Our university research group studies how people drive and how they react to assistance systems. We need a hexapod driving simulator: a real car's front half on a six-legged motion platform, with a wide road view, force at the steering wheel and room for a passenger. Test subjects include people unused to climbing, so boarding must be by ordinary steps to the left front door. Nobody may be beside the boarding side when it moves, and it must hold its position if power fails.

We supply the car half (1765 mm over the doors, 1650 long, 1240 high, about 290 kg complete, hollow floor 45 mm thick) and three displays (1620 × 935 × 60 mm, 28 kg, VESA 400 × 400, M8). Drives and computers stand in a separate cabinet. The hall is dry, with a concrete floor that may be drilled.

We build these for ourselves and partner laboratories. Our workshop machines, welds, prints and assembles. Outside firms supply castings, mouldings, gears, extrusions, sheet work, woodwork, coatings and circuit boards.

| Need | Target or limit |
|---|---|
| Yearly volume | 5 |
| Payload | two people, 200 kg |
| Surge, sway, heave, each alone | ±100 mm |
| Roll, pitch, yaw, each alone | ±12° |
| Acceleration | 5 m/s² |
| Heave speed | 0.25 m/s |
| View from driver's eye | at least 150° across |
| Steering torque, continuous | 8 N m |
| Parked size without steps | 3.3 m wide, 2.7 m long, 2.8 m high |
| Ceiling | 3.3 m |
| Step height | at most 240 mm |
| Total mass | at most 1000 kg |
| Supply | 400 V three-phase, 9.5 kW |
| Cost without car, displays and cabinet | at most €80,000 |

**Design reasoning**

**1. What has to move**

Car half, displays, people, about 150 kg of frame and 50 kg of joints, steering drive and fittings come to roughly 775 kg. With the legs 52° from level, each carries 775 × 9.81 / (6 × 0.79) = 1.6 kN at rest. Tilted and off-centre, one leg may carry about 4.2 kN. At 5 m/s² it may reach about 8 kN. Both are estimates to be tested.

**2. The displays ride with the car**

Displays on the floor would save mass. But the screen is about 1.6 m ahead of the driver, so 12° of pitch would shift the picture by 1.6 × sin 12° = 0.33 m, a third of its height. I therefore carry the displays on the moving frame. The side ones swing back 66.5°. From an eye 345 mm left of centre and 500 mm behind the platform's middle, they span about 170°. The price is that the front doors open only 33° before they meet the side displays. That leaves about 0.37 m between door trim and pillar, and only 0.33 m at the armrest. Whether people unused to climbing can board through it stays open, and must be tried on the car half before release.

**3. Legs short enough to board over**

The lower balls lie in pairs on a 530 mm radius, 170 mm above the floor. The upper pairs lie on 490 mm, at 720 mm. Parked, a leg measures 695 mm between balls.

A motor in line with the screw is simpler, but even without the belt housing it adds about 160 mm to the leg. That lifts the car by about 200 mm, almost another step. I fold the motor back beside the barrel, 100 mm away, with a one-to-one toothed belt.

The stroke is 250 mm, from 680 to 930 mm. Limit switches trip 11 mm before each end, leaving 691 to 919 mm. From a ride height 135 mm above parked, ±100 mm of heave needs 723 to 893 mm, and ±12° of pitch needs 719 to 892 mm.

**4. Force against speed in the screw**

- A 4 N m motor on a 5 mm lead at 87% efficiency gives 4 × 0.87 × 2π / 0.005 = 4.37 kN. Its 12 N m peak gives 13.1 kN. A 10 mm lead would halve the rated force, below the 4.2 kN needed.
- At 3000 rpm the leg runs at 250 mm/s.
- At peak the belt pulls 12 / 0.0239 = 500 N, to be checked against its rating.
- Two 7302 angular-contact bearings take the thrust. With thrust alone the static equivalent is 0.26 × 13.1 = 3.4 kN. The overhung belt adds radial load, so static rating and life are still to be checked.
- The push rod's weakest section, 27.6 mm outside and 22 mm inside, sees 13,100 / 218 = 60 MPa.
- A ball screw runs back under load, so each motor has a brake. Its 9 N m hold at least 9 × 2π / 0.005 = 11.3 kN.

An acetal slider in a groove of the barrel keeps the nut from turning.

**5. Rod ends instead of universal joints**

Universal joints swing further, but twelve of them weigh heavily on the cost limit. I use standard size 25 rod ends on necked pins. The neck gives 32.4° of swing; the worst combination of stroke ends is estimated to need 31.8°.

At peak force the 19 mm neck, 20 mm from the ball's centre, sees 13,100 × 20 / 673 = 389 MPa. Quenched and tempered 42CrMo4 of this size yields at about 650 MPa. The neck's notch effect and fatigue life have still to be worked out. The collar is pulled hard against its block, so the thread is spared the bending.

Balls at both ends let a leg roll about its own line, and the motor's weight would do that. A ridged rubber ring behind each lower eye resists it.

**6. Holding the base down**

A wide, heavy free-standing base would use up the mass limit. Two legs at peak and near full reach can pull 2 × 13.1 × 0.89 = 23 kN upward. Three steel posts near the lower joint pairs carry the load to the floor, each with an M16 bonded anchor, whose hold in each hall's concrete has to be checked against that pull. Four corner feet steady the 1730 × 1530 mm base.

**7. A frame the car can be lowered into**

Base and main beams are 90 × 40 × 4 mm S355 tube. The cage's posts and rails are 35 mm tube; its braces and most of the display frame are 25 mm. Aluminium would be lighter, but the mass limit does not ask for it and steel is cheaper to weld.

The top frame is held by six M8 screws, so the car comes in from above. Six M16 bolts hold it, through sleeves that keep the hollow floor from being crushed. The 25 mm bosses beneath leave a gap for cables. Four 5 mm stainless stays tie the rear cage to the top frame.

**8. Boarding and stopping**

A fixed stair would be struck, as its landing ends only 9 mm from the frame's side. A loose stair with four equal risers of about 216 mm reaches the 865 mm landing. It is drawn back 800 mm for a ride. A laser scanner watches 750 mm out from that side of the base and keeps the drives off while anything stands there. Stop buttons in car and stair, door switches and belt buckles share two safety channels.

The handrail stands 1100 mm above the landing, as is usual for machine guard rails; 960 mm would miss that by 140 mm. It falls to 980 mm above the bottom step. Along the landing it has a knee rail and a toe board under it. At the front end a short double rail ends about 80 mm from the left display. Beneath the display, the toe board and the display's lower edge leave 468 mm between them, less than the rails do. But the display slants away forward: between its screen and the car only the toe board guards the front end, over about 180 mm with the door open and 360 mm with it shut.

On its 900 mm width alone, the empty stair would tip at about 170 N outward on the top rail. Guard rails are usually reckoned with 300 N a metre, here 360 N between two posts. Two arms therefore reach 500 mm out on the floor beside the landing, clear of the way to the steps. They raise the tipping force to 99 × 9.81 × 0.85 / 1.97 = 420 N. The stair is drawn by its posts below the landing.

**9. Steering and wiring**

A 10 N m servomotor drives the column directly through a slit coupling; gears would add play at the wheel. An 8 N m motor would fall short by the friction of the column's bearings. With 300 N from the driver's arms and 44 N of weight on the wheel, the two bearings carry 565 N together. Even rubbing dry on the 22 mm column they would take 0.2 × 565 × 0.011 = 1.2 N m. Leg cables hang in loose loops to a terminal box on the base. The drive link can reach 800 V in braking, so the leg motors' phases have 830 V contacts at that box, apart from the 24 V brakes. On the moving frame, 230 V and low voltage have separate boxes with different plugs.

**Making five a year**

- Tubes: sawn square or with plain mitres, drilled where needed and MIG-welded. No casting tools.
- Plates, covers and straps: laser cut. Edges that hands meet are broken by 0.3 mm.
- Leg housings: milled 6061. The bearing and motor seats are cut in one set-up, so the shafts stand parallel.
- Barrels: stock 65 mm cylinder profile, sawn, broached and tapped.
- Pins, carriers, rods, bushes and pulleys: turned, with milling where needed.
- Anti-roll rings: pressed in a simple two-plate mould.
- Treads: routed plywood. Board case: printed.
- Bought: motors, screws, bearings, belts, rod ends, switches, scanner and connectors.

**Assembly and service**

1. Weld and paint the frames. Shim the base level on its posts, anchor it, then lower the feet.
2. Build the legs. Slide each motor out to tension its belt, then tighten it.
3. Hang the moving frame at parked height. A leg's two pins are parallel, so it slides onto both at once.
4. Hang the displays, lower in the fitted car, then add top frame, stays, cables and stair.
5. Grease the screw and inspect the belt through two plugged ports. To change a belt, prop the platform and take the leg off its pins.

**Check against the brief**

| Target | Verdict |
|---|---|
| 5 a year | met: no process needs costly tooling |
| 200 kg payload | to be tested: 4.2 kN estimated, 4.37 kN rated |
| ±100 mm, ±12° | met by leg length, each move alone; joint swing to be tested |
| 5 m/s² | to be tested: about 8 kN estimated, 13.1 kN peak |
| 0.25 m/s heave | met: 0.28 m/s at the top of the range |
| 150° view | met: about 170° |
| 8 N m steering | met: 10 N m at the motor, less at most 1.2 N m in the column's bearings, leaves 8.8 N m |
| Parked size | met: 2.96 × 2.49 × 2.49 m with the battery in front, loose cables and fence aside |
| 3.3 m ceiling | met for single moves: 2.77 m fully raised and level, about 2.85 m at 12° roll; mixed moves to be tested |
| 240 mm steps | to be checked: 217 mm at most as drawn; brakes on the screws must not lift the landing by more than 4 × 240 − 865 = 95 mm, and the stair's frame must drop by the safety mats' thickness |
| Holds if power fails | to be tested: 11.3 kN at each brake, as long as its belt is whole |
| Nobody at the boarding side | missed in part: the scanner does not see someone on the drawn-back stair; safety mats on its landing and steps must keep the drives off too; their outline round the rail posts, their leads and their wiring have to be worked out |
| 1000 kg | to be tested: about 858 kg estimated |
| 400 V, 9.5 kW | met by a limit in the controller: all motors at rated output would take 6 × 1.2 + 1.0 + 3 × 0.22 = 8.9 kW before losses, which exceed the 0.6 kW left; the controller therefore slows the ride before the drives' joint input passes 6 kW. With displays and 24 V that makes 6 + 0.66 + 0.14 = 6.8 kW, and leaves 2.7 kW for the computers. Full heave speed at 5 m/s² stays within the cap: 775 × (9.81 + 5) × 0.25 / 0.87 = 3.3 kW before the motors' losses |
| €80,000 | not costed; stock tube, standard rod ends and stock barrel profile serve it, but supplier prices and workshop hours must be added up before release |

Weak spots, with what must change:

- The brake acts through the belt, so nothing holds a leg whose belt breaks. Belts are changed on a schedule. The brake must sit on the screw itself, with a second encoder there that drops all six brakes as soon as screw and motor part; the leg length and boarding height this adds have to be worked out.
- Joint swing has 0.6° to spare, and rated leg force 4%. Both estimates must be replaced by sums over all mixed poses before release.
- The scanner guards only the boarding side, and only near the floor. At 12° roll the left display's top, 1.65 m above the upper balls, reaches 1.48 × cos 12° + 1.65 × sin 12° = 1.79 m from the middle, past the field's end at 0.87 + 0.75 = 1.62 m. A fence beyond the platform's reach must close every side, with the drawn-back stair inside it; an opened gate or a crossed scanner field must keep the drives off until they are reset from outside. The fence's line in each hall, its gate and their wiring have to be worked out.
- Between the left display and the car, someone who steps over the landing's front toe board can fall through the gap between the left outriggers, 865 mm above the floor. A sheet over these outriggers, with a toe board along its outer edge, must floor that corner.
- Behind the car, the cage's left side is open along about 0.27 m of the landing's inner edge, with only the knee brace across it and no floor within. A panel from the cage post to the car must close it.
- The steps have only the left handrail, though the top one lies 649 mm up and guard rails are usual from 500 mm. A knee rail under it, and the same pair of rails on the right, must be added.

The model that follows has no brakes and encoders on the screws, no safety mats, no fence, no sheet over the outriggers, no panel behind the car and no further rails on the steps yet. All of these hold up its release.

design.py (build123d, millimetres) builds the pieces and their assembly, and ends with product, the parts list, where each made piece names the folder of its shop programs. Its other words: bodies: what moves as one, the first standing still; joins: how the copies of a body hold; joints: a tree, each at 0 in the pose drawn; stops: copies that meet at the end of a range; loops: pins that close a linkage; couples: gears, screws, belts and cables; cables: drawn only; order: each copy with the way it comes from, and how far; show: about six seconds of the product at work; stands: false if it is held, hung or bolted down; mounted: what a wall, door or bench holds; carries: the load of its use; yearly: how many are made in a year; spec: the ratings, loads, sizes and flows of such a product; drives: what moves each axis; tools: tool points with their payload. Part 1 of 5:

FILE: design.py
"""Half-cabin driving simulator on an electric hexapod, parked for boarding with the driver's door open.

The car looks along +y. The origin lies on the floor under the middle of the hexapod.
"""

from functools import cache
from math import atan, cos, degrees, pi, radians, sin, sqrt, tan
from typing import NamedTuple

from build123d import *


X, Y, Z = Vector(1, 0, 0), Vector(0, 1, 0), Vector(0, 0, 1)
SIDES = (1, -1)  # right, left
UP = (Align.CENTER, Align.CENTER, Align.MIN)
DOWN = (Align.CENTER, Align.CENTER, Align.MAX)

# ------------------------------------------------------------------ standard sizes

PITCH = {3: 0.5, 4: 0.7, 5: 0.8, 6: 1, 8: 1.25, 10: 1.5, 16: 2, 20: 2.5}
TAP_DRILL = {3: 2.5, 4: 3.3, 5: 4.2, 6: 5, 8: 6.8, 10: 8.5, 16: 14, 20: 17.5}
CLEARANCE = {3: 3.4, 4: 4.5, 5: 5.5, 6: 6.6, 8: 9, 10: 11, 16: 17.5}
CAP_HEAD = {3: (5.5, 2.5), 4: (7, 3), 5: (8.5, 4), 6: (10, 5), 8: (13, 6), 10: (16, 8), 16: (24, 14), 20: (30, 17)}  # ISO 4762: head, key
COUNTERBORE = {6: (11, 6.5), 8: (14, 8.5), 10: (18, 11)}  # diameter, depth
TAPPING_D = 4.2
RIVET_NUT = {4: (6, 11), 8: (11, 17)}  # flush head: diameter, length
DRILL_POINT = 118
LEAD_IN = 0.5
EDGE_BREAK = 0.3  # chamfer on the cut edges that a hand meets
TIGHT = 0.04  # interference of keys, plugs and switches

# Steel tube, EN 10219: width, height, wall, corner radius
FLAT_TUBE, BEAM_TUBE = (90, 40, 4, 6), (40, 90, 4, 6)
CAGE, LIGHT = 35, 25
CAGE_TUBE, LIGHT_TUBE, STAIR_TUBE = (CAGE, CAGE, 2.5, 3.5), (LIGHT, LIGHT, 2, 3), (LIGHT, LIGHT, 3, 4)

# ------------------------------------------------------------------ base

BASE_W, BASE_REAR, BASE_FRONT, BASE_TOP = 1730, -862, 668, 115
BASE_CROSS_Y = (-560, 190)
STRINGER_X = 460
DECK_T, DECK_OUTLINE = 2, [(0, -385), (80, -385), (80, -540), (470, -540), (470, 125), (330, 125), (300, 170), (0, 170)]  # right half
BOSS_D, BOSS_H, BOSS_THREAD = 40, 25, 16  # takes a foot under the base, and a cabin bolt on the moving frame
FOOT_D, FOOT_H, FOOT_STUD = 110, 32, 38
# A post under each pair of legs takes their load straight to the floor, and is held down by an M16 anchor in the concrete
ANCHOR_POST_D, ANCHOR_SCREW, ANCHOR_ACCESS, ANCHOR_Y = 70, 16, 25, 330
SCANNER_W, SCANNER_H, SCANNER_WINDOW, SCANNER_Y, SCANNER_EARS = 80, 50, (56, 68, 30), -700, (-50, 50)  # window: lower and upper diameter, height

# ------------------------------------------------------------------ hexapod

LOWER_R, UPPER_R, PAIR = 530, 490, 50  # circles of the joint pairs; a ball's offset from the middle of its pair
BALL_RISE, PLATE_T = 43, 12  # from a joint plate to the balls
PLATE_W, PLATE_FROM, PLATE_TO, PLATE_CORNER = 140, -5, 136, 10  # across, and inward from the balls
BLOCK_H, BLOCK_FACE, BLOCK_BACK, PIN_THREAD = 65, 60, 130, 26
BLOCK_SCREWS = [(s * 42, y) for s in SIDES for y in (74, 96, 118)]
LOWER_SPLAY = 37  # of a pin from the middle of its pair, so that a leg's two eyes need the same swing
UPPER_SPLAY = 60 - LOWER_SPLAY  # its two pins are parallel: it slides on to both at once
FRAME_TOP = 865
LOWER_Z = BASE_TOP + PLATE_T + BALL_RISE
UPPER_Z = FRAME_TOP - BEAM_TUBE[1] - PLATE_T - BALL_RISE

# Rod ends ISO 12240-4, series K, size 25: female below, male above
EYE_D, EYE_W, BALL_D, BALL_W, BALL_BORE = 60, 22, 42.86, 31, 25
SHANK_D, SHANK_L, SHANK_FLATS, SHANK_COLLAR, SHANK_TAPPED, SHANK_THREAD = 33.5, 94, 36, 42, 42, 57
STUD_D, STUD_PITCH, STUD_L, STUD_HEX, STUD_HEAD = 24, 2, 28, 32, 8
JAM_FLATS, JAM_H = 36, 12  # ISO 4035 M24 x 2 under the upper eye

# Joint pin, from the block's face. Its neck lets the eye swing 32.4 degrees; with every leg on one buffer or the other, an eye needs 31.8 at most
PIN_D, PIN_L, PIN_ROOT, PIN_RELIEF, PIN_START = 20, 24, 16.4, 5, 2  # its thread into the block
COLLAR_D, COLLAR_FLATS = 40, 36
NECK_D, NECK_AT, NECK_R, NECK_FLANK, SHOULDER_D = 19, 15, 3, 30, 28
NECK_APEX, NECK_SLOPE = NECK_D + 2 * NECK_R * (1 - 1 / sin(radians(NECK_FLANK))), tan(radians(NECK_FLANK)) / 2  # where the flanks would meet; length per diameter
BALL_AT, PIN_JOURNAL, EYE_SWING = 35, BALL_BORE - 0.02, 32
PIN_SHOULDER, PIN_END = BALL_AT - BALL_W / 2, BALL_AT + BALL_W / 2
PIN_CAP_T, PIN_CAP_RIM, PIN_SCREW, PIN_SCREW_L, PIN_TAPPED = 3, 0.5, 10, 16, 16
ROLL_RING_D, ROLL_RING_BORE, RIDGE_W, RIDGE_SLOPE, RIDGE_TURN, RIDGE_SQUEEZE = 58, COLLAR_D - 1, 2, 35, 45, 0.5  # the anti-roll ring behind each lower eye
PEG_D, PEG_L, PEG_HOLE, PEG_AT = 5, 5, 6, (ROLL_RING_D + COLLAR_D) / 4

# A leg, along its own z from the lower ball; the motor lies toward +y
STROKE, SCREW_LEAD = 250, 5
COVER_T, HOUSING_H, SEAT_H, BARREL_L, CAP_H = 14, 51, 64, 324, 31
Z_HOUSING = SHANK_L + COVER_T
Z_SEAT = Z_HOUSING + HOUSING_H
Z_BARREL = Z_SEAT + SEAT_H
Z_CAP = Z_BARREL + BARREL_L

# Barrel: stock cylinder profile of size 50, with the ISO 15552 square of M8 holes
BARREL_W, BARREL_CORNER, BARREL_BORE, TIE_SQUARE = 65, 4, 50, 46.5
TIES = [(a * TIE_SQUARE / 2, b * TIE_SQUARE / 2) for a in SIDES for b in SIDES]
SLOT_W, SLOT_DEPTH, SLOT_Y, SLOT_MOUTH, SLOT_LIP = 6.5, 5.5, 11, 4.5, 1.5  # T-slots for the switches
GROOVE_W, GROOVE_R = 8.3, 28.5  # broached into the plain bore, for the slider
PORT_D, PORT_PLUG = 12, (16, 2.5, 6)  # M12 x 1.5 service ports; their plug's head, its height, and its thread's length
GREASE_AT = 180  # with the ram so far out, the carrier's nipple stands under the barrel's port
SPIGOT_D, SEAT_SPIGOT, CAP_SPIGOT = 49.8, 3, 4

# Belt drive, HTD 5M, one to one
BELT_PITCH, BELT_L, BELT_W, BELT_T = 5, 350, 15, 1.7
TEETH, PITCH_LINE = 30, 0.57  # on both pulleys
BELT_CENTRES, TENSION_TRAVEL = (BELT_L - TEETH * BELT_PITCH) / 2, 2  # the motor slides in its seat to tension the belt
TOOTH_L, FLANGE_T, FLANGE_RISE = 17, 3.5, 2.5
GAP_R, GAP_DEPTH, GAP_FLANK, TIP_R = 1.6, 2.2, 6, 0.45  # groove for the H5M tooth of ISO 13050
PULLEY_D = round(TEETH * BELT_PITCH / pi - 2 * PITCH_LINE, 2)
FLANGE_D = round(PULLEY_D + 2 * FLANGE_RISE)
Z_TEETH, RETAINER_T = Z_HOUSING + 10.5, 2
HOUSING_W, HOUSING_BACK, HOUSING_FRONT, HOUSING_CORNER = 84, -43, 142, 5
POCKET_DEPTH, POCKET_CORNER, HUB_HOLE = 36, 10.5, 34
POCKET = [(33, -33), (33, 33), (28, 62), (28, 130)]  # right half
COVER_SCREWS = [(s * x, y) for s in SIDES for x, y in ((35, -36), (36, 48), (35, 135))]
BELT_PORT_Y = 64  # the belt is looked at here, and its tension read by its note
SCREW_HUB, MOTOR_HUB, LOCKNUT_D, LOCKNUT_H, LOCKNUT_RECESS = 24, 28, 24, 7.6, (34, 8.5)

# Angular-contact bearings 7302
JOURNAL, BEARING_D, BEARING_W, BEARING_SUNK = 15, 42, 13, 4
SHIM_BORE, SHIM_T = 30, 0.5  # DIN 988; its thickness is picked so that the housings clamp the outer rings
Z_BEARING = Z_SEAT - BEARING_SUNK
SEAT_FLOOR, SEAT_ROOM, SEAT_NECK, SEAT_RELIEF = 28, 44, 23, (35, 1)

# Ball screw 20 x 5 with a round nut, and the ram
SCREW_D, Z_SCREW, Z_TIP, TIP_D, STEADY_L = 20, Z_TEETH - 1, 520, 10, 14
NUT_D, NUT_L, NOSE_D, NOSE_L, FINE = 38, 36, 35, 14, 1.5
CARRIER_D, CARRIER_L, RING_SEAT, RING_W, RING_T, RING_AT = 49, 50, 46.8, 8, 1.5, (4, 38)
NUT_LOCK = 5  # set screw on the ball nut's nose, under the lower guide ring
SLIDER_W, SLIDER_L, SLIDER_T, POCKET_R = 8, 22, 7.5, 20.5
MAGNET_D, MAGNET_T, MAGNET_POCKET = 8, 4, 8.3
NIPPLE_D, NIPPLE_L, NIPPLE_HEAD, NIPPLE_RECESS, NIPPLE_R, NIPPLE_Z, GREASE_WAY = 6, 5, (8, 2), 10, 21.5, 23, 2
ROD_D, ROD_BORE, ROD_L, ROD_THREAD, ROD_NOSE = 32, 22, 331, 30, 20
CARRIER_FLATS, ROD_FLATS = (46, 20), (30, 16)  # for spanners: across, long
RELIEF_L, BUFFER_T = 4, 10
BUSH_D, BUSH_L, WIPER_D, WIPER_H = 38, 24, 42, 7
BUSH_GROOVE = (33.5, 3)  # holds grease: diameter, width
Z_NUT = Z_SEAT + SEAT_FLOOR + BUFFER_T  # fully in
CLOSED = Z_NUT + NUT_L + CARRIER_L + ROD_L - STUD_L + SHANK_L  # ball to ball
SWITCH_L, SWITCH_REACH, OVERRUN = 30, 4, 11
SWITCH_AT = (OVERRUN - SWITCH_REACH, STROKE - OVERRUN + SWITCH_REACH)


class Motor(NamedTuple):
    flange: float
    length: float
    pilot: float
    bolt_circle: float
    screw: int
    shaft: float
    shaft_l: float


LEG_MOTOR = Motor(80, 228, 70, 90, 6, 19, 40)  # 80 mm servo flange
MOTOR_SCREW, MOTOR_SCREW_L, MOTOR_THREAD, MOTOR_WASHER = 5, 20, 11, (10, 1)  # a size under the flange's holes, so that the motor can slide
WHEEL_MOTOR = Motor(130, 195, 110, 145, 8, 22, 57)  # 130 mm servo flange
MOTOR_FLANGE_T, MOTOR_PILOT_H, MOTOR_SHOULDER = 10, 3, 5
SOCKET_D, SOCKET_H, SOCKET_THREAD, SOCKET_FROM_TAIL = 23, 26, 10, (115, 22)  # M23 x 1; power, encoder
PLUG_D, PLUG_H, PLUG_REACH = 30, 56, 42
MOTOR_KEY, SCREW_KEY, KEY_PLAY = (6, 22, 3.5), (5, 16, 3), 0.05  # DIN 6885: width, length, depth in the shaft; play in the hub

# Fits and lengths inside a leg
STUD_ROOT, STUD_START, STUD_CORNERS, FOOT_STUD_RELIEF = STUD_D - 3, 1.5, STUD_HEX / cos(radians(30)), COVER_T - RELIEF_L - 1
STUD_HOLE = STUD_D + 0.25
PILOT_DEPTH, HOUSING_THREAD = MOTOR_PILOT_H + 0.5, 15
BEARING_DEPTH = 2 * BEARING_W + SHIM_T - BEARING_SUNK
RACE_D = (JOURNAL + BEARING_D) / 2
BARREL_THREAD = 24
CAP_NECK = ROD_D + 1
BUSH_OUTER, BUSH_BORE = BUSH_D + 0.08, ROD_D + 0.15  # pressed in, which closes its bore by 0.05
LOWER_BUFFER, UPPER_BUFFER = (SEAT_ROOM - 1, SEAT_NECK), (SPIGOT_D - 2, ROD_D + 2)
SCREW_KEY_Z, MOTOR_KEY_Z = Z_TEETH + 19, -24
CLIP_GROOVE, CLIP_T = 8, 1  # DIN 6799 8
STEADY_D, STEADY_BORE, STEADY_CHAMFER = ROD_BORE - 0.4, TIP_D + 0.1, 1
NUT_THREAD_L, ROD_THREAD_L, UNDERCUT = NOSE_L + 1, ROD_NOSE + 1, 0.6
ROD_ROOT, ROD_TAPPED, ROD_LEAD_IN = ROD_THREAD - 2.4, STUD_L + 4, (0.6, 2)
SCREW_PULLEY_L, MOTOR_PULLEY_L = Z_BEARING - Z_TEETH, Z_SEAT - MOTOR_SHOULDER - Z_TEETH  # from the teeth's lower end to the hub's
PLUG_OUTLET = (PLUG_REACH, 0, PLUG_H - PLUG_D / 2)

# ------------------------------------------------------------------ moving frame, cage and displays

CAGE_X, CAGE_Y, CAGE_TOP, POST_FROM, POST_TO = 865, -1150, 2460, 785, 2470
KNEE = 380
BEAM_Y, LONG_BEAM_X = (-700, -222, 445), 385
MOUNT_X = 560
SLEEVE_D, SLEEVE_FLANGE, SLEEVE_HOLE = 26, (50, 3), 26.5  # round each cabin bolt, through the floor
SILL_PLATE_X, SILL_PLATE_Y, SILL_PLATE_T, SILL_PLATE_CORNER = (700, 900), (-400, 110), 3, 80
DISPLAY_W, DISPLAY_H, DISPLAY_RIM, DISPLAY_DEPTH, BEZEL = 1620, 935, 25, 60, 12
DISPLAY_Y, DISPLAY_TOP, DISPLAY_ANGLE, DISPLAY_GAP = 1110, 2370, 66.5, 3
VESA = 400  # VESA 400 x 400, M8
UPRIGHT_X, STRAP_H, STRAP_T = 235, 40, 5
OUTRIGGER_PAST, SADDLE_PAST, BRACE_Y = 25, 28, 990
UPRIGHT_CAP_T, HEAD_HOLE = 10, 14  # the tapped cap on an upright, and the saddle's hole for the screw's head
STAY_D, STAY_PAST, STAY_THREAD = 5, 22, 40
OUTER_STAY_X, CROSS_STAY_X = (800, 1250), (690, -620)  # on the rear rail, on the long top bar
LUG_W, LUG_H, LUG_T, LUG_HOLES = 24, 32, 5, (10, 22)
CAMERA_AT = 225  # along the diagonal from its middle
CLIP_BAND, CLIP_W, CLIP_REACH = 2.5, 15, 9  # rubber-lined clips; from a clip's loop to its screw
RAIL_CLIPS = [(105, 25, -1), (132, 5, 1)]  # on the lower rear rail: x, the cable's diameter, the side of the screw
TIE_W, TIE_T, DISPLAY_TIES, CAMERA_TIES = 5, 1, (-900, -420), (900, 500, 120)  # along an upright, and along a half diagonal
DISPLAY_LEAD, VIDEO_LEAD, CAMERA_LEAD, SERVO_LEADS = 8, 4, 4, (9, 7)
EARTH_D, EARTH_H, EARTH_SCREW, EARTH_LUG_T, EARTH_LUG_L = 16, 10, 6, 1.5, 24

# ------------------------------------------------------------------ cabin, from the middle of its cut edge under the floor

CABIN_Y, CABIN_L, FIREWALL, FIREWALL_T, FLOOR_T = -815, 1650, 1400, 30, 45
BELT_Z, TRIM_X, PILLAR_T = 803, 700, 75
SILL = [(0, 0), (660, 0), (700, 22), (835, 28), (872, 105), (852, 205)]
FLANK = [(852, 205), (876, 330), (882, 465), (871, 600), (845, 722)]
SHOULDER = [(845, 722), (788, 798), (782, BELT_Z)]
GLASS_LINE = [(782, BELT_Z), (712, 1000), (560, 1260)]  # an arc
TUNNEL_TOP, TUNNEL_HALF = 235, 88
TUB = [(0, TUNNEL_TOP), (TUNNEL_HALF, TUNNEL_TOP), (135, 102), (195, FLOOR_T), (625, FLOOR_T), (645, 185), (TRIM_X, 190), (TRIM_X, 792), (0, 792)]
# Roof and windscreen: y, x and z of the edge, z of the crown
ROOF = [(-20, 585, 1195, 1235), (185, 585, 1196, 1239), (390, 595, 1182, 1231), (595, 625, 1136, 1200), (800, 690, 1040, 1135), (1005, 755, 895, 1030), (1210, 790, 735, 912), (1415, 800, 590, 780)]
ROOF_T, ROOF_RAIL = 36, 60
BONNET = [(1290, BELT_Z + 1), (1480, 775), (CABIN_L + 5, 725)]
WINDSCREEN = [(0, 790), (545, 715), (690, 1085), (0, 1345)]  # right half, from above
WHEEL_ARCH = (1770, 90, 385)  # y, z, radius
GLASS_T, GLASS_SUNK = 5, 5
DOOR_BOTTOM, DOOR_FRONT, DOOR_GAP, DOOR_OPEN, DOOR_FRAME = 115, 1255, 6, 30, 44
DOOR_TOP = [(1075, 785), (890, 925), (700, 1052), (500, 1126), (300, 1156), (60, 1164)]
DOOR_WINDOW = [(990, 815), (865, 908), (680, 1028), (490, 1094), (215, 1126)]
WINDOW_REAR = 305
QUARTER_WINDOW = [(0, 812), (135, 812), (50, 1098), (0, 1098)]
SEAM_W, WINDOW_STRIP, SILL_SEAM, BONNET_SEAM_X = 5, (799, 783), (871, 112), 745  # the strip's and the sill's seams: x, z
WING_PLATE = (862, 1420, 640, 90, 34)  # x, y, z, length, height
LATCH_SCREWS, LATCH_SCREW_D = [(800, 276, z) for z in (480, 560, 630)], 14
HINGE_X, HINGE_Y, HINGE_Z = 843, 1238, (380, 540)
DOOR_RADIUS = [(989, 0), (989, 800), (1125, 1200)]  # the rear edge, about the hinge
DOOR_MIRROR, DOOR_HANDLE, DOOR_LATCH = (925, 1130, 868), (872, 420, 645), (780, 285, 520)
MIRROR_SECTIONS = [(0, 205, 125), (35, 200, 120), (70, 165, 92), (88, 90, 46)]  # y, width, height
# The door's inner panel steps back from its skin at the rear and underneath: x of each step, and how far it reaches
DOOR_STEPS = [(838, 16), (770, 42)]
# On the door's trim: y, z, length, height, corner radius
ARMREST, DOOR_BIN, DOOR_INSERT, REFLECTOR = (630, 515, 600, 70, 30), (720, 280, 460, 130, 40), (640, 630, 560, 130, 30), (370, 400, 70, 90, 10)
SPEAKER, TRIM_STRIP_AT, DOOR_PULL_AT = (1090, 330, 170), (680, 735), (940, 612)
VISOR_AT, INNER_MIRROR_AT, ROOF_LAMP_AT = (300, 660, 1108), (0, 820, 1082), (0, 560, 1168)
SEAT_X, SEAT_PIVOT, SEAT_RECLINE = 345, (245, 310), {1: 17, -1: 7}
SEAT_RAIL_X, SEAT_RAIL_T, SEAT_BOLT_Y, PIVOT_D = 125, 6, (-95, 500), 24
# The car's three-point belts, stowed on the centre pillars: the webbing's run in x and z, from the reel up to its guide
WEBBING, WEBBING_W, WEBBING_T, WEBBING_Y, REEL = [(668, 280), (636, 790), (599, 975)], 47, 1.5, 132, (55, 70, 90)
BUCKLE_AT, BUCKLE = (244, 200, -40), (11, 46, 70)  # on each seat's inner plate
# Backrest from its pivot: z, half width, y of the back, of the front and of the bolsters
BACKREST = [(-72, 205, -45, 25, 30), (-45, 226, -68, 55, 62), (20, 234, -74, 66, 74), (100, 240, -72, 70, 150), (180, 243, -66, 62, 150), (270, 241, -58, 46, 84), (370, 238, -52, 36, 62), (455, 228, -46, 34, 52),
            (520, 184, -40, 38, 46), (575, 124, -34, 52, 52), (635, 104, -26, 72, 68), (690, 90, -16, 80, 72), (722, 72, -4, 70, 62), (735, 44, 14, 52, 48)]
# Sewn panels on its back: how far each stands out, its right half, and its corner radius. The last two are the map pocket and its hem
BACK_PANELS = [(6, [(150, 325), (165, 455), (72, 565), (52, 665)], 20), (9, [(172, -30), (160, 305)], 40), (17, [(148, -18), (146, 125)], 14), (20, [(146, 135), (145, 160)], 9)]
# Cushion from the pivot: y, half width, z of the underside, of the top and of the bolsters
CUSHION = [(95, 200, -70, -20, -15), (130, 228, -85, 0, 25), (230, 240, -85, 8, 70), (350, 242, -80, 28, 88), (470, 236, -70, 52, 84), (550, 222, -55, 55, 66), (585, 185, -25, 30, 34)]
DASH_HALF = 692
DASH = [(FIREWALL, 470), (1130, 470), (1040, 560), (1000, 670), (1010, 745), (1075, 786), (FIREWALL, 786)]
VENT_X, VENT_Y, VENT_Z, VENT_W, VENT_H = (-605, -75, 75, 605), 1018, 712, 135, 52
LIGHT_SWITCH_AT, CENTRE_SCREEN_AT, GEAR_LEVER_AT = (-600, 1030, 610), (0, 1018, 622), (0, 780, 440)
INSTRUMENT_HOOD = [(965, 765, 350, 140, 55), (1150, 745, 300, 90, 35)]  # y, z, width, height, corner radius
CONSOLE = [(195, TUNNEL_TOP), (170, 375), (200, 492), (250, 505), (540, 505), (590, 440), (900, 440), (1035, 560), (1127, 468), (1127, TUNNEL_TOP)]
WHEEL_AT, WHEEL_D, WHEEL_RIM, COLUMN_TILT = (-SEAT_X, 800, 690), 365, 32, 20
COLUMN_D, COLUMN_L, PAD_AT, PAD_W = 22, 722, 775, 200  # along the column from the wheel
COLUMN_SHOULDERS, COLUMN_SHOULDER_D, COLUMN_BEARING, COLUMN_HOLE = (100, 380), 26, (40, 12), 50  # bearing: diameter, width
ADAPTER_T, BRACKET_T, BRACKET_SECTION, FIREWALL_PLATE = 10, 8, (120, 120, 4, 6), (300, 240)  # the steering motor's bracket
BRACKET_SCREWS = [(a * 130, b * 95) for a in SIDES for b in SIDES]
COUPLING_D, COUPLING_L, COUPLING_CHAMFER, COUPLING_SLIT = 50, 90, 1, 1.5
# Pinch screws: from the axis, and from the coupling's motor end. The third lies in the notch of the column's end
PINCH_SCREWS, PINCH_SCREW, PINCH_SCREW_L, PINCH_SEAT = [(15.5, 12), (15.5, 36), (12.5, 68), (15.5, 82)], 6, 25, 11
PEDAL_X, PEDAL_PIVOT, PEDAL_SWING = {"accelerator": -235, "brake": -375}, (FIREWALL - 45, 385), 15
PEDAL_SCREW_X = (-40, 40)
STOP_AT, STOP_HOLE = (0, 640, 440), 22  # on the console, in the standard 22 mm panel hole
CONSOLE_HOLE = (935, 290, 24)  # y, z and diameter of the leads' way out of the console
FLOOR_HOLE = (290, 690, 30)  # x, y and diameter of the cables' way through the floor

# Sheet covers on the cut edges, right halves, and their screws
CUT_COVER_T = 1.5
CUT_COVER_HOLE = 6.5  # wide for M5: the cabin's rivet nuts lie up to 1 mm off their spacing
ROOF_COVER = [(0, 1237), (200, 1234), (380, 1226), (500, 1217), (570, 1207), (612, 1160), (612, 1130), (535, 1092), (490, 1108), (450, 1152), (410, 1176), (220, 1194), (0, 1199)]
SIDE_COVER = [(700, 802), (784, 802), (846, 722), (872, 600), (883, 465), (877, 330), (853, 205), (873, 108), (680, 190), (668, 400), (700, 425), (700, 640), (682, 735)]
FLOOR_COVER = [(0, 0), (660, 0), (700, 22), (835, 28), (871, 105), (679, 187), (645, 187), (625, 48), (154, 48), (90, 238), (0, 238)]
FLOOR_COVER_BLENDS = list(zip(FLOOR_COVER[-4:-1], (25, 90, 8)))  # corner, radius
ROOF_COVER_SCREWS = [(s * x, z) for s in SIDES for x, z in ((200, 1214), (555, 1175))]
SIDE_COVER_SCREWS = [(780, 230), (780, 720)]
FLOOR_COVER_SCREWS = [(s * x, z) for s in SIDES for x, z in ((60, 120), (760, 85))]

# Interface board and its case, on the firewall in the passenger's footwell
BOARD_L, BOARD_W, BOARD_T = 110, 80, 1.6
BOARD_HOLES = [(a * 50, b * 35) for a in SIDES for b in SIDES]
CASE_L, CASE_W, CASE_H, CASE_WALL, CASE_POST = 150, 104, 36, 3, 8
CASE_SCREWS = [(a * 68, b * 45) for a in SIDES for b in SIDES]
CASE_EARS = [(s * 84, 0) for s in SIDES]
CASE_AT = (SEAT_X, FIREWALL, 280)
TERMINAL_X = (-36, -18, 0, 18, 36)  # cable entries along the top wall
CASE_LEAD, ENTRY_D, ENTRY_Z, USB_Z, LAMP_AT, LAMP_WINDOW = 4, 8, 16, 22, (-36, -26), 10

# ------------------------------------------------------------------ stair, from the rear left corner of its landing

STAIR_AT, STAIR_TURN = (-1791, -1115, 0), 2
STAIR_W, LANDING_L, GOING = 900, 1210, 300
RISERS = 4
LEVELS = [round(FRAME_TOP * (RISERS - k) / RISERS) for k in range(RISERS)]
PLY_T, CARPET_T, NOTCH, NOTCH_R = 18, 5, 29, 6
HANDRAIL_Z, HANDRAIL_LOW, KNEE_RAIL_Z = 1953, 1180, 1450
GUARD_X, TOE_H, TOE_T = 412, 150, 3  # the end of the rails across the landing's front; the toe boards
ARM_L = 500  # on the floor, against tipping outward
TREAD_SCREW_X, DRIVER_HOLE, TREAD_PILOT = (150, 750), 10, (3, 14)  # pilot: diameter, depth
STOP_BOX, STOP_BOX_AT, STOP_BOX_EARS, STOP_DROP, STOP_BOX_GLAND = (70, 76, 85), (260, LANDING_L - 70), (-48, 48), 50, -22  # under the landing

# ------------------------------------------------------------------ terminal boxes and battery

BOX_W, BOX_L, BOX_H, BOX_WALL, BOX_Y = 260, 300, 90, 4, -170  # on the base
BOX_SCREW, BOX_SCREW_Y, EAR_T = 4, (-165, 165), 4
GLAND_Y, GLAND_STEP, GLAND_Z = (-95, 0, 95), 30, 45  # one set of three a leg
GLAND_OF_LEG = [(1, 0), (-1, 0), (1, 2), (1, 1), (-1, 1), (-1, 2)]  # side and set
TERMINAL_X_OUT, TERMINAL_L, CONNECTOR_X = 95, 270, 62
CONTACT_Z, CONTACT_L, CONNECTOR_CUT_OUT = 10, 12, (82, 35)  # heavy-duty socket of size 16 B
MODULE_SIZE, MODULE_PITCH = (14.6, 34.2, 16), 14.7  # Han-Modular: four fill a frame of size 16 B
# A module's contacts: their grid (two pitches, columns, rows), a pin's diameter, and that of the insulating well round it
PHASE_MODULE, BRAKE_MODULE = ((7, 9, 2, 3), 2.5, 5.5), ((4.4, 6.5, 3, 4), 1.6, 3.4)
BASE_MODULES = (BRAKE_MODULE, PHASE_MODULE, PHASE_MODULE, PHASE_MODULE)  # from the signal connector outward
SIGNAL_INSERT = (12, 6, 1.6)  # columns, rows, a pin's diameter
JUNCTION_L, JUNCTION_W, JUNCTION_H, JUNCTION_X = 160, 80, 70, (-60, 190)  # on the rear cross beam: one for low voltage, one for mains
JUNCTION_SCREW_X, JUNCTION_SOCKETS, JUNCTION_SOCKET_H = (-95, 95), (-50, 0, 50), 12
SIGNAL_PLUG, MAINS_PLUG, SERVO_PLUG = (12, 1, 20, 50), (22.2, 1.588, 28, 65), (SOCKET_D, 1, 28, 75)  # M12, 7/8-16 UN, M23: thread, pitch, diameter, length
BATTERY_SIZE, BATTERY_AT = (207, 175, 175), (-640, 1215, 0)
POLE_D, POLE_H, POLE_CLAMP_H, POLE_CLAMP_L = 18, 18, 14, (70, 36)  # the plus clamp holds a fuse
BATTERY_POLES = [(s * 75, -55, BATTERY_SIZE[2] + POLE_H) for s in SIDES]


# ================================================================== layout

def place(origin, z, x=None):
    """The place whose z points along z, and whose x points along x."""
    return Plane(origin, x_dir=x, z_dir=z).location


def polar(angle, radius, across=0, z=0):
    a = radians(angle)
    return Vector(radius * cos(a) - across * sin(a), radius * sin(a) + across * cos(a), z)


def point(at, *xyz):
    return (at * Pos(*xyz)).position


def heading(at, *xyz):
    return (point(at, *xyz) - at.position).normalized()


def both_halves(half):
    """A right half outline, and its mirror image."""
    return [*half, *[(-x, y) for x, y in reversed(half) if x]]


class Member(NamedTuple):
    """A sawn tube from a to b. A mitred end lies against a face with the given normal; up is square to the mitres' plane."""
    section: tuple
    a: tuple
    b: tuple
    up: Vector = Z
    face_a: tuple = None
    face_b: tuple = None

    @property
    def way(self):
        return (Vector(self.b) - Vector(self.a)).normalized()

    @property
    def length(self):
        return (Vector(self.b) - Vector(self.a)).length

    @property
    def mitres(self):
        across = self.up.cross(self.way)
        return [-degrees(atan(Vector(n).dot(across) / Vector(n).dot(self.way))) if n else 0 for n in (self.face_a, self.face_b)]

    def at(self, side=1, x=0, y=0, z=0):
        """Its place, shifted; side -1 gives the one on the left."""
        flip = lambda v: Vector(side * v.X, v.Y, v.Z)
        return place(flip(Vector(self.a) + Vector(x, y, z)), flip(self.up) * side, flip(self.way))


class Leg(NamedTuple):
    lower: Vector
    upper: Vector
    out: Vector  # level, toward the motor
    hand: int

    @property
    def axis(self):
        return (self.upper - self.lower).normalized()

    @property
    def at(self):
        return place(self.lower, self.axis, self.out.cross(self.axis))


def lay_leg(angle, hand):
    lower, upper = polar(angle, LOWER_R, hand * PAIR, LOWER_Z), polar(angle + 60 * hand, UPPER_R, -hand * PAIR, UPPER_Z)
    return Leg(lower, upper, (upper - lower).cross(Z).normalized() * hand, hand)


PAIR_ANGLES = (-90, 30, 150)
LEGS = [lay_leg(angle, hand) for angle in PAIR_ANGLES for hand in SIDES]
LEG_L = (LEGS[0].upper - LEGS[0].lower).length
PARKED = LEG_L - CLOSED  # how far the rams stand out
# A pair's block and plate: z from the plate toward the balls, y inward
LOWER_PAIRS = [place(polar(a, LOWER_R, 0, LOWER_Z - BALL_RISE), Z, polar(a, 0, 1)) for a in PAIR_ANGLES]
UPPER_PAIRS = [place(polar(a + 60, UPPER_R, 0, UPPER_Z + BALL_RISE), -Z, polar(a + 60, 0, -1)) for a in PAIR_ANGLES]

RAIL_W = FLAT_TUBE[0]
BASE_X, BASE_Z = (BASE_W - RAIL_W) / 2, BASE_TOP - FLAT_TUBE[1] / 2
BASE_ENDS = (BASE_REAR + RAIL_W / 2, BASE_FRONT - RAIL_W / 2)
BASE_SIDE = Member(FLAT_TUBE, (BASE_X, BASE_ENDS[0], BASE_Z), (BASE_X, BASE_ENDS[1], BASE_Z), Z, (1, 1, 0), (-1, 1, 0))
BASE_END = Member(FLAT_TUBE, (-BASE_X, BASE_ENDS[0], BASE_Z), (BASE_X, BASE_ENDS[0], BASE_Z), Z, (1, -1, 0), (1, 1, 0))
BASE_CROSS = Member(FLAT_TUBE, (RAIL_W / 2 - BASE_X, 0, BASE_Z), (BASE_X - RAIL_W / 2, 0, BASE_Z))
REAR_STUB, STRINGER, FRONT_STUB = [Member(FLAT_TUBE, (0, a + RAIL_W / 2, BASE_Z), (0, b - RAIL_W / 2, BASE_Z)) for a, b in zip((BASE_ENDS[0], *BASE_CROSS_Y), (*BASE_CROSS_Y, BASE_ENDS[1]))]
FEET = [(s * BASE_X, y) for y in BASE_ENDS for s in SIDES]
FOOT_BOSS_Z = BASE_TOP - FLAT_TUBE[1] - BOSS_H
ANCHORS, ANCHOR_POST_H = [(0, BASE_CROSS_Y[0]), *[(s * STRINGER_X, ANCHOR_Y) for s in SIDES]], BASE_TOP - FLAT_TUBE[1]
SCANNER = Pos(-BASE_X, SCANNER_Y, BASE_TOP)

CAGE_IN, CAGE_OUT, RAIL_Z, BEAM_Z = CAGE_X - CAGE / 2, CAGE_X + CAGE / 2, FRAME_TOP - CAGE / 2, FRAME_TOP - BEAM_TUBE[1] / 2
BEHIND = DISPLAY_DEPTH + STRAP_T + LIGHT / 2  # from a screen to the middle of its uprights
FRONT_Y = DISPLAY_Y + BEHIND
CROSS_BEAM = Member(BEAM_TUBE, (-CAGE_IN, 0, BEAM_Z), (CAGE_IN, 0, BEAM_Z))
REAR_LONG_BEAM, FRONT_LONG_BEAM = [Member(BEAM_TUBE, (0, a + BEAM_TUBE[0] / 2, BEAM_Z), (0, b - BEAM_TUBE[0] / 2, BEAM_Z)) for a, b in zip(BEAM_Y, BEAM_Y[1:])]
SIDE_RAIL = Member(CAGE_TUBE, (CAGE_X, CAGE_Y + CAGE / 2, RAIL_Z), (CAGE_X, FRONT_Y, RAIL_Z), Z, None, (-1, 1, 0))
FRONT_RAIL = Member(CAGE_TUBE, (-CAGE_X, FRONT_Y, RAIL_Z), (CAGE_X, FRONT_Y, RAIL_Z), Z, (1, 1, 0), (-1, 1, 0))
POST = Member(CAGE_TUBE, (CAGE_X, CAGE_Y, POST_FROM), (CAGE_X, CAGE_Y, POST_TO), Y)
REAR_RAIL = Member(CAGE_TUBE, (-CAGE_IN, CAGE_Y, 0), (CAGE_IN, CAGE_Y, 0))
KNEE_BRACE = Member(LIGHT_TUBE, (CAGE_X, CAGE_Y + CAGE / 2, FRAME_TOP + KNEE), (CAGE_X, CAGE_Y + CAGE / 2 + KNEE, FRAME_TOP), X, Y, Z)
DIAGONAL_Z = (FRAME_TOP + 17, CAGE_TOP - CAGE - 17)  # where the diagonals meet the posts
DIAGONAL = Member(LIGHT_TUBE, (-CAGE_IN, CAGE_Y, DIAGONAL_Z[0]), (CAGE_IN, CAGE_Y, DIAGONAL_Z[1]), Y, X, X)
CROSSING = Vector(0, CAGE_Y, sum(DIAGONAL_Z) / 2)
FALLING, DIAGONAL_FACE = Vector(DIAGONAL.way.X, 0, -DIAGONAL.way.Z), DIAGONAL.way.cross(Y)
HALF_DIAGONAL = Member(LIGHT_TUBE, CROSSING + FALLING * (LIGHT / 2 / abs(FALLING.dot(DIAGONAL_FACE))), (CAGE_IN, CAGE_Y, DIAGONAL_Z[0]), Y, DIAGONAL_FACE, X)
MOUNTS = [(s * MOUNT_X, y) for y in BEAM_Y for s in SIDES]

# A display: x along it, y up, z out of the screen
SWEEP, BACK = polar(-DISPLAY_ANGLE, 1), polar(90 - DISPLAY_ANGLE, 1)  # along and behind the right display
DISPLAY_Z, TOP_Z = DISPLAY_TOP - DISPLAY_H / 2, CAGE_TOP - LIGHT / 2
SIDE_DISPLAY = Vector(DISPLAY_W / 2 + DISPLAY_GAP, DISPLAY_Y - DISPLAY_GAP, 0) + SWEEP * (DISPLAY_W / 2)
DISPLAYS = [place((0, DISPLAY_Y, DISPLAY_Z), -Y, X), *[place((s * SIDE_DISPLAY.X, SIDE_DISPLAY.Y, DISPLAY_Z), (-s * BACK.X, -BACK.Y, 0), (SWEEP.X, s * SWEEP.Y, 0)) for s in SIDES]]
OUTER_UPRIGHT, INNER_UPRIGHT = [SIDE_DISPLAY + BACK * BEHIND + SWEEP * (s * UPRIGHT_X) for s in SIDES]
UPRIGHT = Member(LIGHT_TUBE, (0, FRAME_TOP - DISPLAY_Z, -BEHIND), (0, CAGE_TOP - LIGHT - UPRIGHT_CAP_T - DISPLAY_Z, -BEHIND))  # behind a display
REAR_OUTRIGGER, FRONT_OUTRIGGER = [Member(CAGE_TUBE, (CAGE_OUT, u.Y, RAIL_Z), (u.X + OUTRIGGER_PAST, u.Y, RAIL_Z)) for u in (OUTER_UPRIGHT, INNER_UPRIGHT)]
TIE_IN = SWEEP * (CAGE / 2 / -SWEEP.Y)
OUTRIGGER_TIE = Member(LIGHT_TUBE, OUTER_UPRIGHT - TIE_IN + Z * RAIL_Z, INNER_UPRIGHT + TIE_IN + Z * RAIL_Z, Z, Y, Y)
OUTRIGGER_BRACE = Member(LIGHT_TUBE, (INNER_UPRIGHT.X, INNER_UPRIGHT.Y + CAGE / 2, RAIL_Z), (CAGE_OUT, BRACE_Y, RAIL_Z), Z, Y, X)
SADDLE_FACE = LIGHT / 2 / BACK.X  # along x, from the middle of a side saddle
SADDLE = Member(LIGHT_TUBE, (-UPRIGHT_X - SADDLE_PAST, TOP_Z - DISPLAY_Z, -BEHIND), (UPRIGHT_X + SADDLE_PAST, TOP_Z - DISPLAY_Z, -BEHIND), Y)  # over a display's uprights
LONG_TOP_BAR = Member(LIGHT_TUBE, (SADDLE_FACE - OUTER_UPRIGHT.X, OUTER_UPRIGHT.Y, TOP_Z), (OUTER_UPRIGHT.X - SADDLE_FACE, OUTER_UPRIGHT.Y, TOP_Z), Z, (-BACK.X, BACK.Y, 0), BACK)
SHORT_TOP_BAR = Member(LIGHT_TUBE, (LIGHT / 2 - UPRIGHT_X, INNER_UPRIGHT.Y, TOP_Z), (UPRIGHT_X - LIGHT / 2, INNER_UPRIGHT.Y, TOP_Z))
TOP_LINK = Member(LIGHT_TUBE, (UPRIGHT_X, OUTER_UPRIGHT.Y + LIGHT / 2, TOP_Z), (UPRIGHT_X, FRONT_Y - LIGHT / 2, TOP_Z))
TOP_WING = Member(LIGHT_TUBE, (UPRIGHT_X + LIGHT / 2, INNER_UPRIGHT.Y, TOP_Z), (INNER_UPRIGHT.X - SADDLE_FACE, INNER_UPRIGHT.Y, TOP_Z), Z, None, BACK)
TOP_DIAGONAL = Member(LIGHT_TUBE, (INNER_UPRIGHT.X - 2 * LIGHT, INNER_UPRIGHT.Y + LIGHT / 2, TOP_Z), (UPRIGHT_X + LIGHT / 2, FRONT_Y - 1.3 * LIGHT, TOP_Z), Z, Y, X)
UPRIGHT_TOPS = [at * place((s * UPRIGHT_X, *UPRIGHT.b[1:]), Y, X) for at in DISPLAYS for s in SIDES]


def lay_stay(side, anchors, hole):
    """A stay's place, with z from its rear lug to its front one, and the span between them."""
    rear, front = Vector(side * anchors[0], CAGE_Y, CAGE_TOP + hole), Vector(side * anchors[1], OUTER_UPRIGHT.Y, CAGE_TOP + hole)
    return place(rear, front - rear, Z.cross(front - rear)), (front - rear).length, hole


STAYS = [*[lay_stay(s, OUTER_STAY_X, LUG_HOLES[0]) for s in SIDES], *[lay_stay(s, CROSS_STAY_X, hole) for s, hole in zip(SIDES, LUG_HOLES)]]
STAY_CROSSING = Pos(0, CAGE_Y + (OUTER_UPRIGHT.Y - CAGE_Y) * CROSS_STAY_X[0] / (CROSS_STAY_X[0] - CROSS_STAY_X[1]), CAGE_TOP + sum(LUG_HOLES) / 2)

STAIR = Pos(STAIR_AT) * Rot(0, 0, STAIR_TURN)
LEFT, RIGHT = LIGHT / 2, STAIR_W - LIGHT / 2
UNDER_BOARD = [z - PLY_T - CARPET_T for z in LEVELS]  # the frame's top under each board
POST_Y = (LANDING_L - LIGHT / 2, *[LIGHT / 2 - k * GOING for k in range(RISERS)])
FLOOR_RAIL = Member(STAIR_TUBE, (0, POST_Y[-1] - LIGHT / 2, LIGHT / 2), (0, LANDING_L, LIGHT / 2))
STAIR_RUNG = Member(STAIR_TUBE, (LIGHT, 0, -LIGHT / 2), (STAIR_W - LIGHT, 0, -LIGHT / 2))
BEARERS = [(y, z) for k, z in enumerate(UNDER_BOARD) for y in (POST_Y[k] - (LIGHT if k else 0), POST_Y[k + 1])]
RUNGS = [(POST_Y[0], LIGHT), (POST_Y[-1], LIGHT), (LANDING_L / 2, UNDER_BOARD[0]), (POST_Y[1], LIGHT)]
LANDING_SIDE = Member(STAIR_TUBE, (0, LIGHT, UNDER_BOARD[0] - LIGHT / 2), (0, LANDING_L - LIGHT, UNDER_BOARD[0] - LIGHT / 2))
STEP_SIDE = Member(STAIR_TUBE, (0, LIGHT - GOING, -LIGHT / 2), (0, 0, -LIGHT / 2))
LANDING_POST, UPPER_STEP_POST, LOWER_STEP_POST, BOTTOM_STEP_POST = [Member(STAIR_TUBE, (0, 0, LIGHT), (0, 0, z), X) for z in UNDER_BOARD]
APEX, RAIL_END = Vector(LEFT, -5, HANDRAIL_Z), Vector(LEFT, POST_Y[4], HANDRAIL_LOW)
RAKE = (APEX - RAIL_END).normalized()
FRONT_RAIL_POST = Member(STAIR_TUBE, (LEFT, POST_Y[0], LIGHT), (LEFT, POST_Y[0], HANDRAIL_Z), X, None, Z - Y)
MIDDLE_RAIL_POST = Member(STAIR_TUBE, (LEFT, POST_Y[1], LIGHT), (LEFT, POST_Y[1], HANDRAIL_Z - LIGHT / 2), X)
LOW_RAIL_POST = Member(STAIR_TUBE, (LEFT, POST_Y[4], LIGHT), RAIL_END, X, None, Z + RAKE)
LEVEL_HANDRAIL = Member(STAIR_TUBE, APEX, FRONT_RAIL_POST.b, X, RAKE + Y, Z - Y)
RAKING_HANDRAIL = Member(STAIR_TUBE, RAIL_END, APEX, X, Z + RAKE, RAKE + Y)
FRONT_HANDRAIL = Member(STAIR_TUBE, (LIGHT, POST_Y[0], HANDRAIL_Z), (GUARD_X, POST_Y[0], HANDRAIL_Z), Y, None, Z - X)
GUARD_END = Member(STAIR_TUBE, (GUARD_X, POST_Y[0], KNEE_RAIL_Z), (GUARD_X, POST_Y[0], HANDRAIL_Z), Y, X + Z, Z - X)
STAIR_ARM = Member(STAIR_TUBE, (-ARM_L, 0, LIGHT / 2), (0, 0, LIGHT / 2))
TOE_BOARDS = [STAIR * place((-TOE_T, 0, UNDER_BOARD[0] - LIGHT), X, Y), STAIR * place((0, LANDING_L + TOE_T, UNDER_BOARD[0] - LIGHT), -Y, X)]  # side, front
# A board: length, the y of its notches on the left edge, and its screws
LANDING_SCREWS, STEP_SCREWS = ([(x, y) for y in (LIGHT / 2, length - LIGHT / 2) for x in TREAD_SCREW_X] for length in (LANDING_L, GOING))
STOP_BOX_SCREWS = [(STOP_BOX_AT[0] + x, STOP_BOX_AT[1]) for x in STOP_BOX_EARS]
LANDING = (LANDING_L, (0, LANDING_L), LANDING_SCREWS + STOP_BOX_SCREWS)
UPPER_TREAD = (GOING, (), STEP_SCREWS)
LOWER_TREAD = (GOING, (0,), STEP_SCREWS)
BOARDS = [STAIR * Pos(0, -k * GOING, z) for k, z in enumerate(UNDER_BOARD)]

CABIN = Pos(0, CABIN_Y, FRAME_TOP + BOSS_H)
DOORS = {s: CABIN * Pos(s * HINGE_X, HINGE_Y) * Rot(0, 0, -DOOR_OPEN * (s < 0)) * Pos(-s * HINGE_X, -HINGE_Y) for s in SIDES}
SEATS = {s: CABIN * Pos(s * SEAT_X, *SEAT_PIVOT) for s in SIDES}
COLUMN = place(WHEEL_AT, (0, cos(radians(COLUMN_TILT)), -sin(radians(COLUMN_TILT))), X)  # in the cabin; z away from the driver
WHEEL_MOTOR_AT = CABIN * COLUMN * Pos(0, 0, PAD_AT + ADAPTER_T) * Rot(0, 0, -90)
COUPLING_AT = WHEEL_MOTOR_AT * Pos(0, 0, -MOTOR_SHOULDER)
PINCH_SEATS = [place((PINCH_SEAT, y, -z), X) for y, z in PINCH_SCREWS]  # in the coupling
COLUMN_BEARINGS = [COLUMN * Pos(0, 0, z) for z in (COLUMN_SHOULDERS[0] - COLUMN_BEARING[1], COLUMN_SHOULDERS[1])]
BRACKET_FROM = (FIREWALL + FIREWALL_T + BRACKET_T - WHEEL_AT[1]) / cos(radians(COLUMN_TILT))  # where the column leaves the firewall plate
BRACKET_TUBE = Member(BRACKET_SECTION, point(COLUMN, 0, 0, BRACKET_FROM), point(COLUMN, 0, 0, PAD_AT), X, Y)
BRACKET_SEAT = place(BRACKET_TUBE.a - Y * BRACKET_T, Y, X)  # in the cabin, on the front of the firewall
BUCKLES = [SEATS[s] * Pos(-s * BUCKLE_AT[0], *BUCKLE_AT[1:]) * Rot(0, 0, 90 + 90 * s) for s in SIDES]
CUT_EDGE = CABIN * Rot(90, 0, 0)  # x across, y up, z toward the rear
CONSOLE_VENT = place((0, (CONSOLE[1][0] + CONSOLE[2][0]) / 2, (CONSOLE[1][1] + CONSOLE[2][1]) / 2), (0, CONSOLE[1][1] - CONSOLE[2][1], CONSOLE[2][0] - CONSOLE[1][0]), X)
CASE_SEAT = place(CASE_AT, -Y, X)  # in the cabin; y points up
CASE = CABIN * CASE_SEAT
TERMINAL_BOX = Pos(0, BOX_Y, BASE_TOP + DECK_T)
JUNCTION_BOX, MAINS_BOX = [place((x, BEAM_Y[0] + BEAM_TUBE[0] / 2, BEAM_Z), Y, X) for x in JUNCTION_X]  # y points down
STAIR_STOP = BOARDS[0] * Pos(STOP_BOX_AT)
DISPLAY_LEADS = list(zip(DISPLAYS, (1, 1, -1)))  # the upright that each display's lead climbs
CAMERA = place(CROSSING + DIAGONAL.way * CAMERA_AT, DIAGONAL.way, Y)

# Outlines, holes and seats, each in its own piece; a hole in a tube is (place, diameter, depth)
BOX_HOLES = [(Pos(BOX_Y + y - STRINGER.a[1], 0, FLAT_TUBE[1] / 2), BOX_SCREW, FLAT_TUBE[2]) for y in BOX_SCREW_Y]
JUNCTION_HOLES = [(place((CAGE_IN + box + x, BEAM_TUBE[0] / 2, 0), Y), BOX_SCREW, BEAM_TUBE[2]) for box in JUNCTION_X for x in JUNCTION_SCREW_X]
SCANNER_HOLES = [(place((SCANNER_Y + y - BASE_SIDE.a[1], 0, -FLAT_TUBE[1] / 2), -Z), BOX_SCREW, FLAT_TUBE[2]) for y in SCANNER_EARS]
REAR_ANCHOR_HOLES, FRONT_ANCHOR_HOLES = [[(place((x, 0, s * FLAT_TUBE[1] / 2), Z * s), d, FLAT_TUBE[2]) for s, d in zip(SIDES, (ANCHOR_ACCESS, CLEARANCE[ANCHOR_SCREW]))]
                                         for x in (BASE_CROSS.length / 2, ANCHOR_Y - FRONT_STUB.a[1])]
SADDLE_HOLES = [(place((x, 0, s * LIGHT / 2), Z * s), d, LIGHT_TUBE[2]) for x in (SADDLE_PAST, SADDLE_PAST + 2 * UPRIGHT_X) for s, d in zip(SIDES, (HEAD_HOLE, CLEARANCE[8]))]
CLIP_SCREW_X = [x + s * (d / 2 + CLIP_BAND + CLIP_REACH) for x, d, s in RAIL_CLIPS]
CLIP_HOLES = [(Pos(CAGE_IN + x, 0, CAGE / 2), RIVET_NUT[4][0], CAGE_TUBE[2]) for x in CLIP_SCREW_X]

BEARER_HOLES = [(place((x - LIGHT, 0, s * LIGHT / 2), Z * s), d, STAIR_TUBE[2]) for x in TREAD_SCREW_X for s, d in zip(SIDES, (CLEARANCE[4], DRIVER_HOLE))]
PINCH_HOLES = [((CABIN * BRACKET_TUBE.at()).inverse() * COUPLING_AT * at * Pos(0, 0, BRACKET_SECTION[0] / 2 - PINCH_SEAT), COUNTERBORE[PINCH_SCREW][0], BRACKET_SECTION[2]) for at in PINCH_SEATS]
DECK_HOLES = [(0, BOX_Y + y) for y in BOX_SCREW_Y]
STRAP_OUTLINE = both_halves([(UPRIGHT_X + 5, -STRAP_H / 2), (UPRIGHT_X + 5, STRAP_H / 2)])
STRAP_HOLES = [(s * VESA / 2, 0) for s in SIDES]
LUG_OUTLINE = both_halves([(LUG_W / 2, 0), (LUG_W / 2, LUG_H - 6), (LUG_W / 2 - 6, LUG_H)])
VESA_HOLES = [(a * VESA / 2, b * VESA / 2) for a in SIDES for b in SIDES]
HOUSING_OUTLINE = both_halves([(HOUSING_W / 2, HOUSING_BACK), (HOUSING_W / 2, HOUSING_FRONT)])
SLIDER_SEAT = place((0, -POCKET_R, CARRIER_L / 2), -Y, X)
MAGNET_SEATS = [place((s * (POCKET_R - 0.5), 0, CARRIER_L / 2), X * s) for s in SIDES]
NUT_LOCK_SEAT = place((0, -NOSE_D / 2, RING_AT[0] + RING_W / 2), -Y, X)
NIPPLE_SEAT = place((0, NIPPLE_R, NIPPLE_Z), Y)
GREASE_PORT = place((0, BARREL_W / 2, Z_NUT + NUT_L + NIPPLE_Z + GREASE_AT - Z_BARREL), Y)
BELT_PORT = place((HOUSING_W / 2, BELT_PORT_Y, Z_TEETH + TOOTH_L / 2 - Z_HOUSING), X)
HINGE = Axis((HINGE_X, HINGE_Y, 0), Z)
SEAT_BOLTS = [(a * SEAT_RAIL_X, y) for a in SIDES for y in SEAT_BOLT_Y]
CUT_SCREWS = [*ROOF_COVER_SCREWS, *[(s * x, z) for s in SIDES for x, z in SIDE_COVER_SCREWS], *FLOOR_COVER_SCREWS]
GLANDS = [[place((s * BOX_W / 2, GLAND_Y[k] + n * GLAND_STEP, GLAND_Z), X * s) for n in (-1, 0, 1)] for s, k in GLAND_OF_LEG]  # power, encoder, switches
STOP_GLAND, EARTH_GLAND, SCANNER_GLAND = [place((x, -BOX_L / 2, GLAND_Z), -Y) for x in (-92, 80, -68)]
SMALL_GLANDS = [*[row[2] for row in GLANDS], STOP_GLAND, EARTH_GLAND, SCANNER_GLAND]
CONNECTOR_SEATS = [place((s * CONNECTOR_X, BOX_L / 2, BOX_H / 2), Y, X) for s in SIDES]  # base connector, signal connector
CASE_ENTRIES = [place((x, CASE_W / 2, ENTRY_Z), Y) for x in TERMINAL_X]
# Earth bosses under the moving frame, on the base's side and beside the terminal box; each lug points along x
EARTH_POINTS = [place((CAGE_X, -800, FRAME_TOP - CAGE), -Z, X), place((BASE_W / 2, -700, BASE_Z), X, -Y), place((200, -400, BASE_TOP + DECK_T), Z, -X)]
MAINS_GLAND = place((-50, JUNCTION_W / 2, JUNCTION_H / 2), Y)
BOX_SOCKETS, SCANNER_SOCKET = [Pos(x, 0, JUNCTION_H) for x in JUNCTION_SOCKETS], place((SCANNER_W / 2, 0, SCANNER_H / 2), X)
CONDUIT_TOP, CONDUIT_FOOT = place((50, JUNCTION_W / 2, JUNCTION_H / 2), Y), place((-90, 0, 26), -X, Y)  # on the junction box, on the terminal box's lid
STAIR_BUTTON = place((0, STOP_BOX[1] / 2, -STOP_DROP), Y)


# ================================================================== features that many pieces share

def bore(d, depth):
    """A flat-bottomed hole, down from each of the current locations."""
    Cylinder(d / 2, depth, align=DOWN, mode=Mode.SUBTRACT)


def drill(d, depth):
    """A blind drilled hole with its point."""
    bore(d, depth)
    with Locations((0, 0, -depth)):
        Cone(0, d / 2, d / 2 / tan(radians(DRILL_POINT / 2)), align=DOWN, mode=Mode.SUBTRACT)


def tap(d, depth):
    """A blind tapped hole, drilled three pitches deeper."""
    drill(TAP_DRILL[d], depth + 3 * PITCH[d])
    bore(d, depth)


def counterbore(d, depth):
    bore(CLEARANCE[d], depth)
    bore(*COUNTERBORE[d])


def seat(d, depth):
    """A bore that locates something, with its lead-in."""
    bore(d, depth)
    Cone(d / 2, d / 2 + LEAD_IN, LEAD_IN, align=DOWN, mode=Mode.SUBTRACT)


def turned(profile):
    """The half section of a body of revolution about z, through (diameter, z) corners."""
    with BuildSketch(Plane.XZ) as half:
        Polygon(*[(d / 2, z) for d, z in profile], align=None)
    return half.sketch


def ring(outer, inner, height):
    with BuildPart() as part:
        with BuildSketch():
            Circle(outer / 2)
            Circle(inner / 2, mode=Mode.SUBTRACT)
        extrude(amount=height)
    return part.part


def sawn(member, holes=(), broken=False):
    """A tube along x with its mitres. holes: (place, diameter, depth) of what is drilled in it. broken: its square ends are chamfered inside and out."""
    w, h, wall, r = member.section
    start, end = (tan(radians(m)) * w for m in member.mitres)
    with BuildPart() as tube:
        with BuildSketch(Plane.YZ.offset(-2 * w)):
            RectangleRounded(w, h, r)
            RectangleRounded(w - 2 * wall, h - 2 * wall, r - wall, mode=Mode.SUBTRACT)
        extrude(amount=member.length + 4 * w)
        with BuildSketch():
            Polygon((-start, -w), (member.length - end, -w), (member.length + end, w), (start, w), align=None)
        extrude(amount=h, both=True, mode=Mode.INTERSECT)
        if broken:
            chamfer(tube.faces().filter_by(Plane.YZ).edges(), EDGE_BREAK)
        for at, d, depth in holes:
            with Locations(at):
                bore(d, depth)
    return tube.part


def flat(outline, thickness, holes=(), d=0, blends=(), broken=False):
    """A piece cut from sheet. blends: (corner, radius). broken: its outline is chamfered on both faces."""
    with BuildPart() as sheet:
        with BuildSketch() as shape:
            Polygon(*outline, align=None)
            for corner, radius in blends:
                fillet(shape.vertices().sort_by_distance((*corner, 0))[0], radius)
            if holes:
                with Locations(*holes):
                    Circle(d / 2, mode=Mode.SUBTRACT)
        extrude(amount=thickness, dir=Z)
        if broken:
            chamfer([edge for face in sheet.faces().filter_by(Plane.XY) for edge in face.outer_wire().edges()], EDGE_BREAK)
    return sheet.part
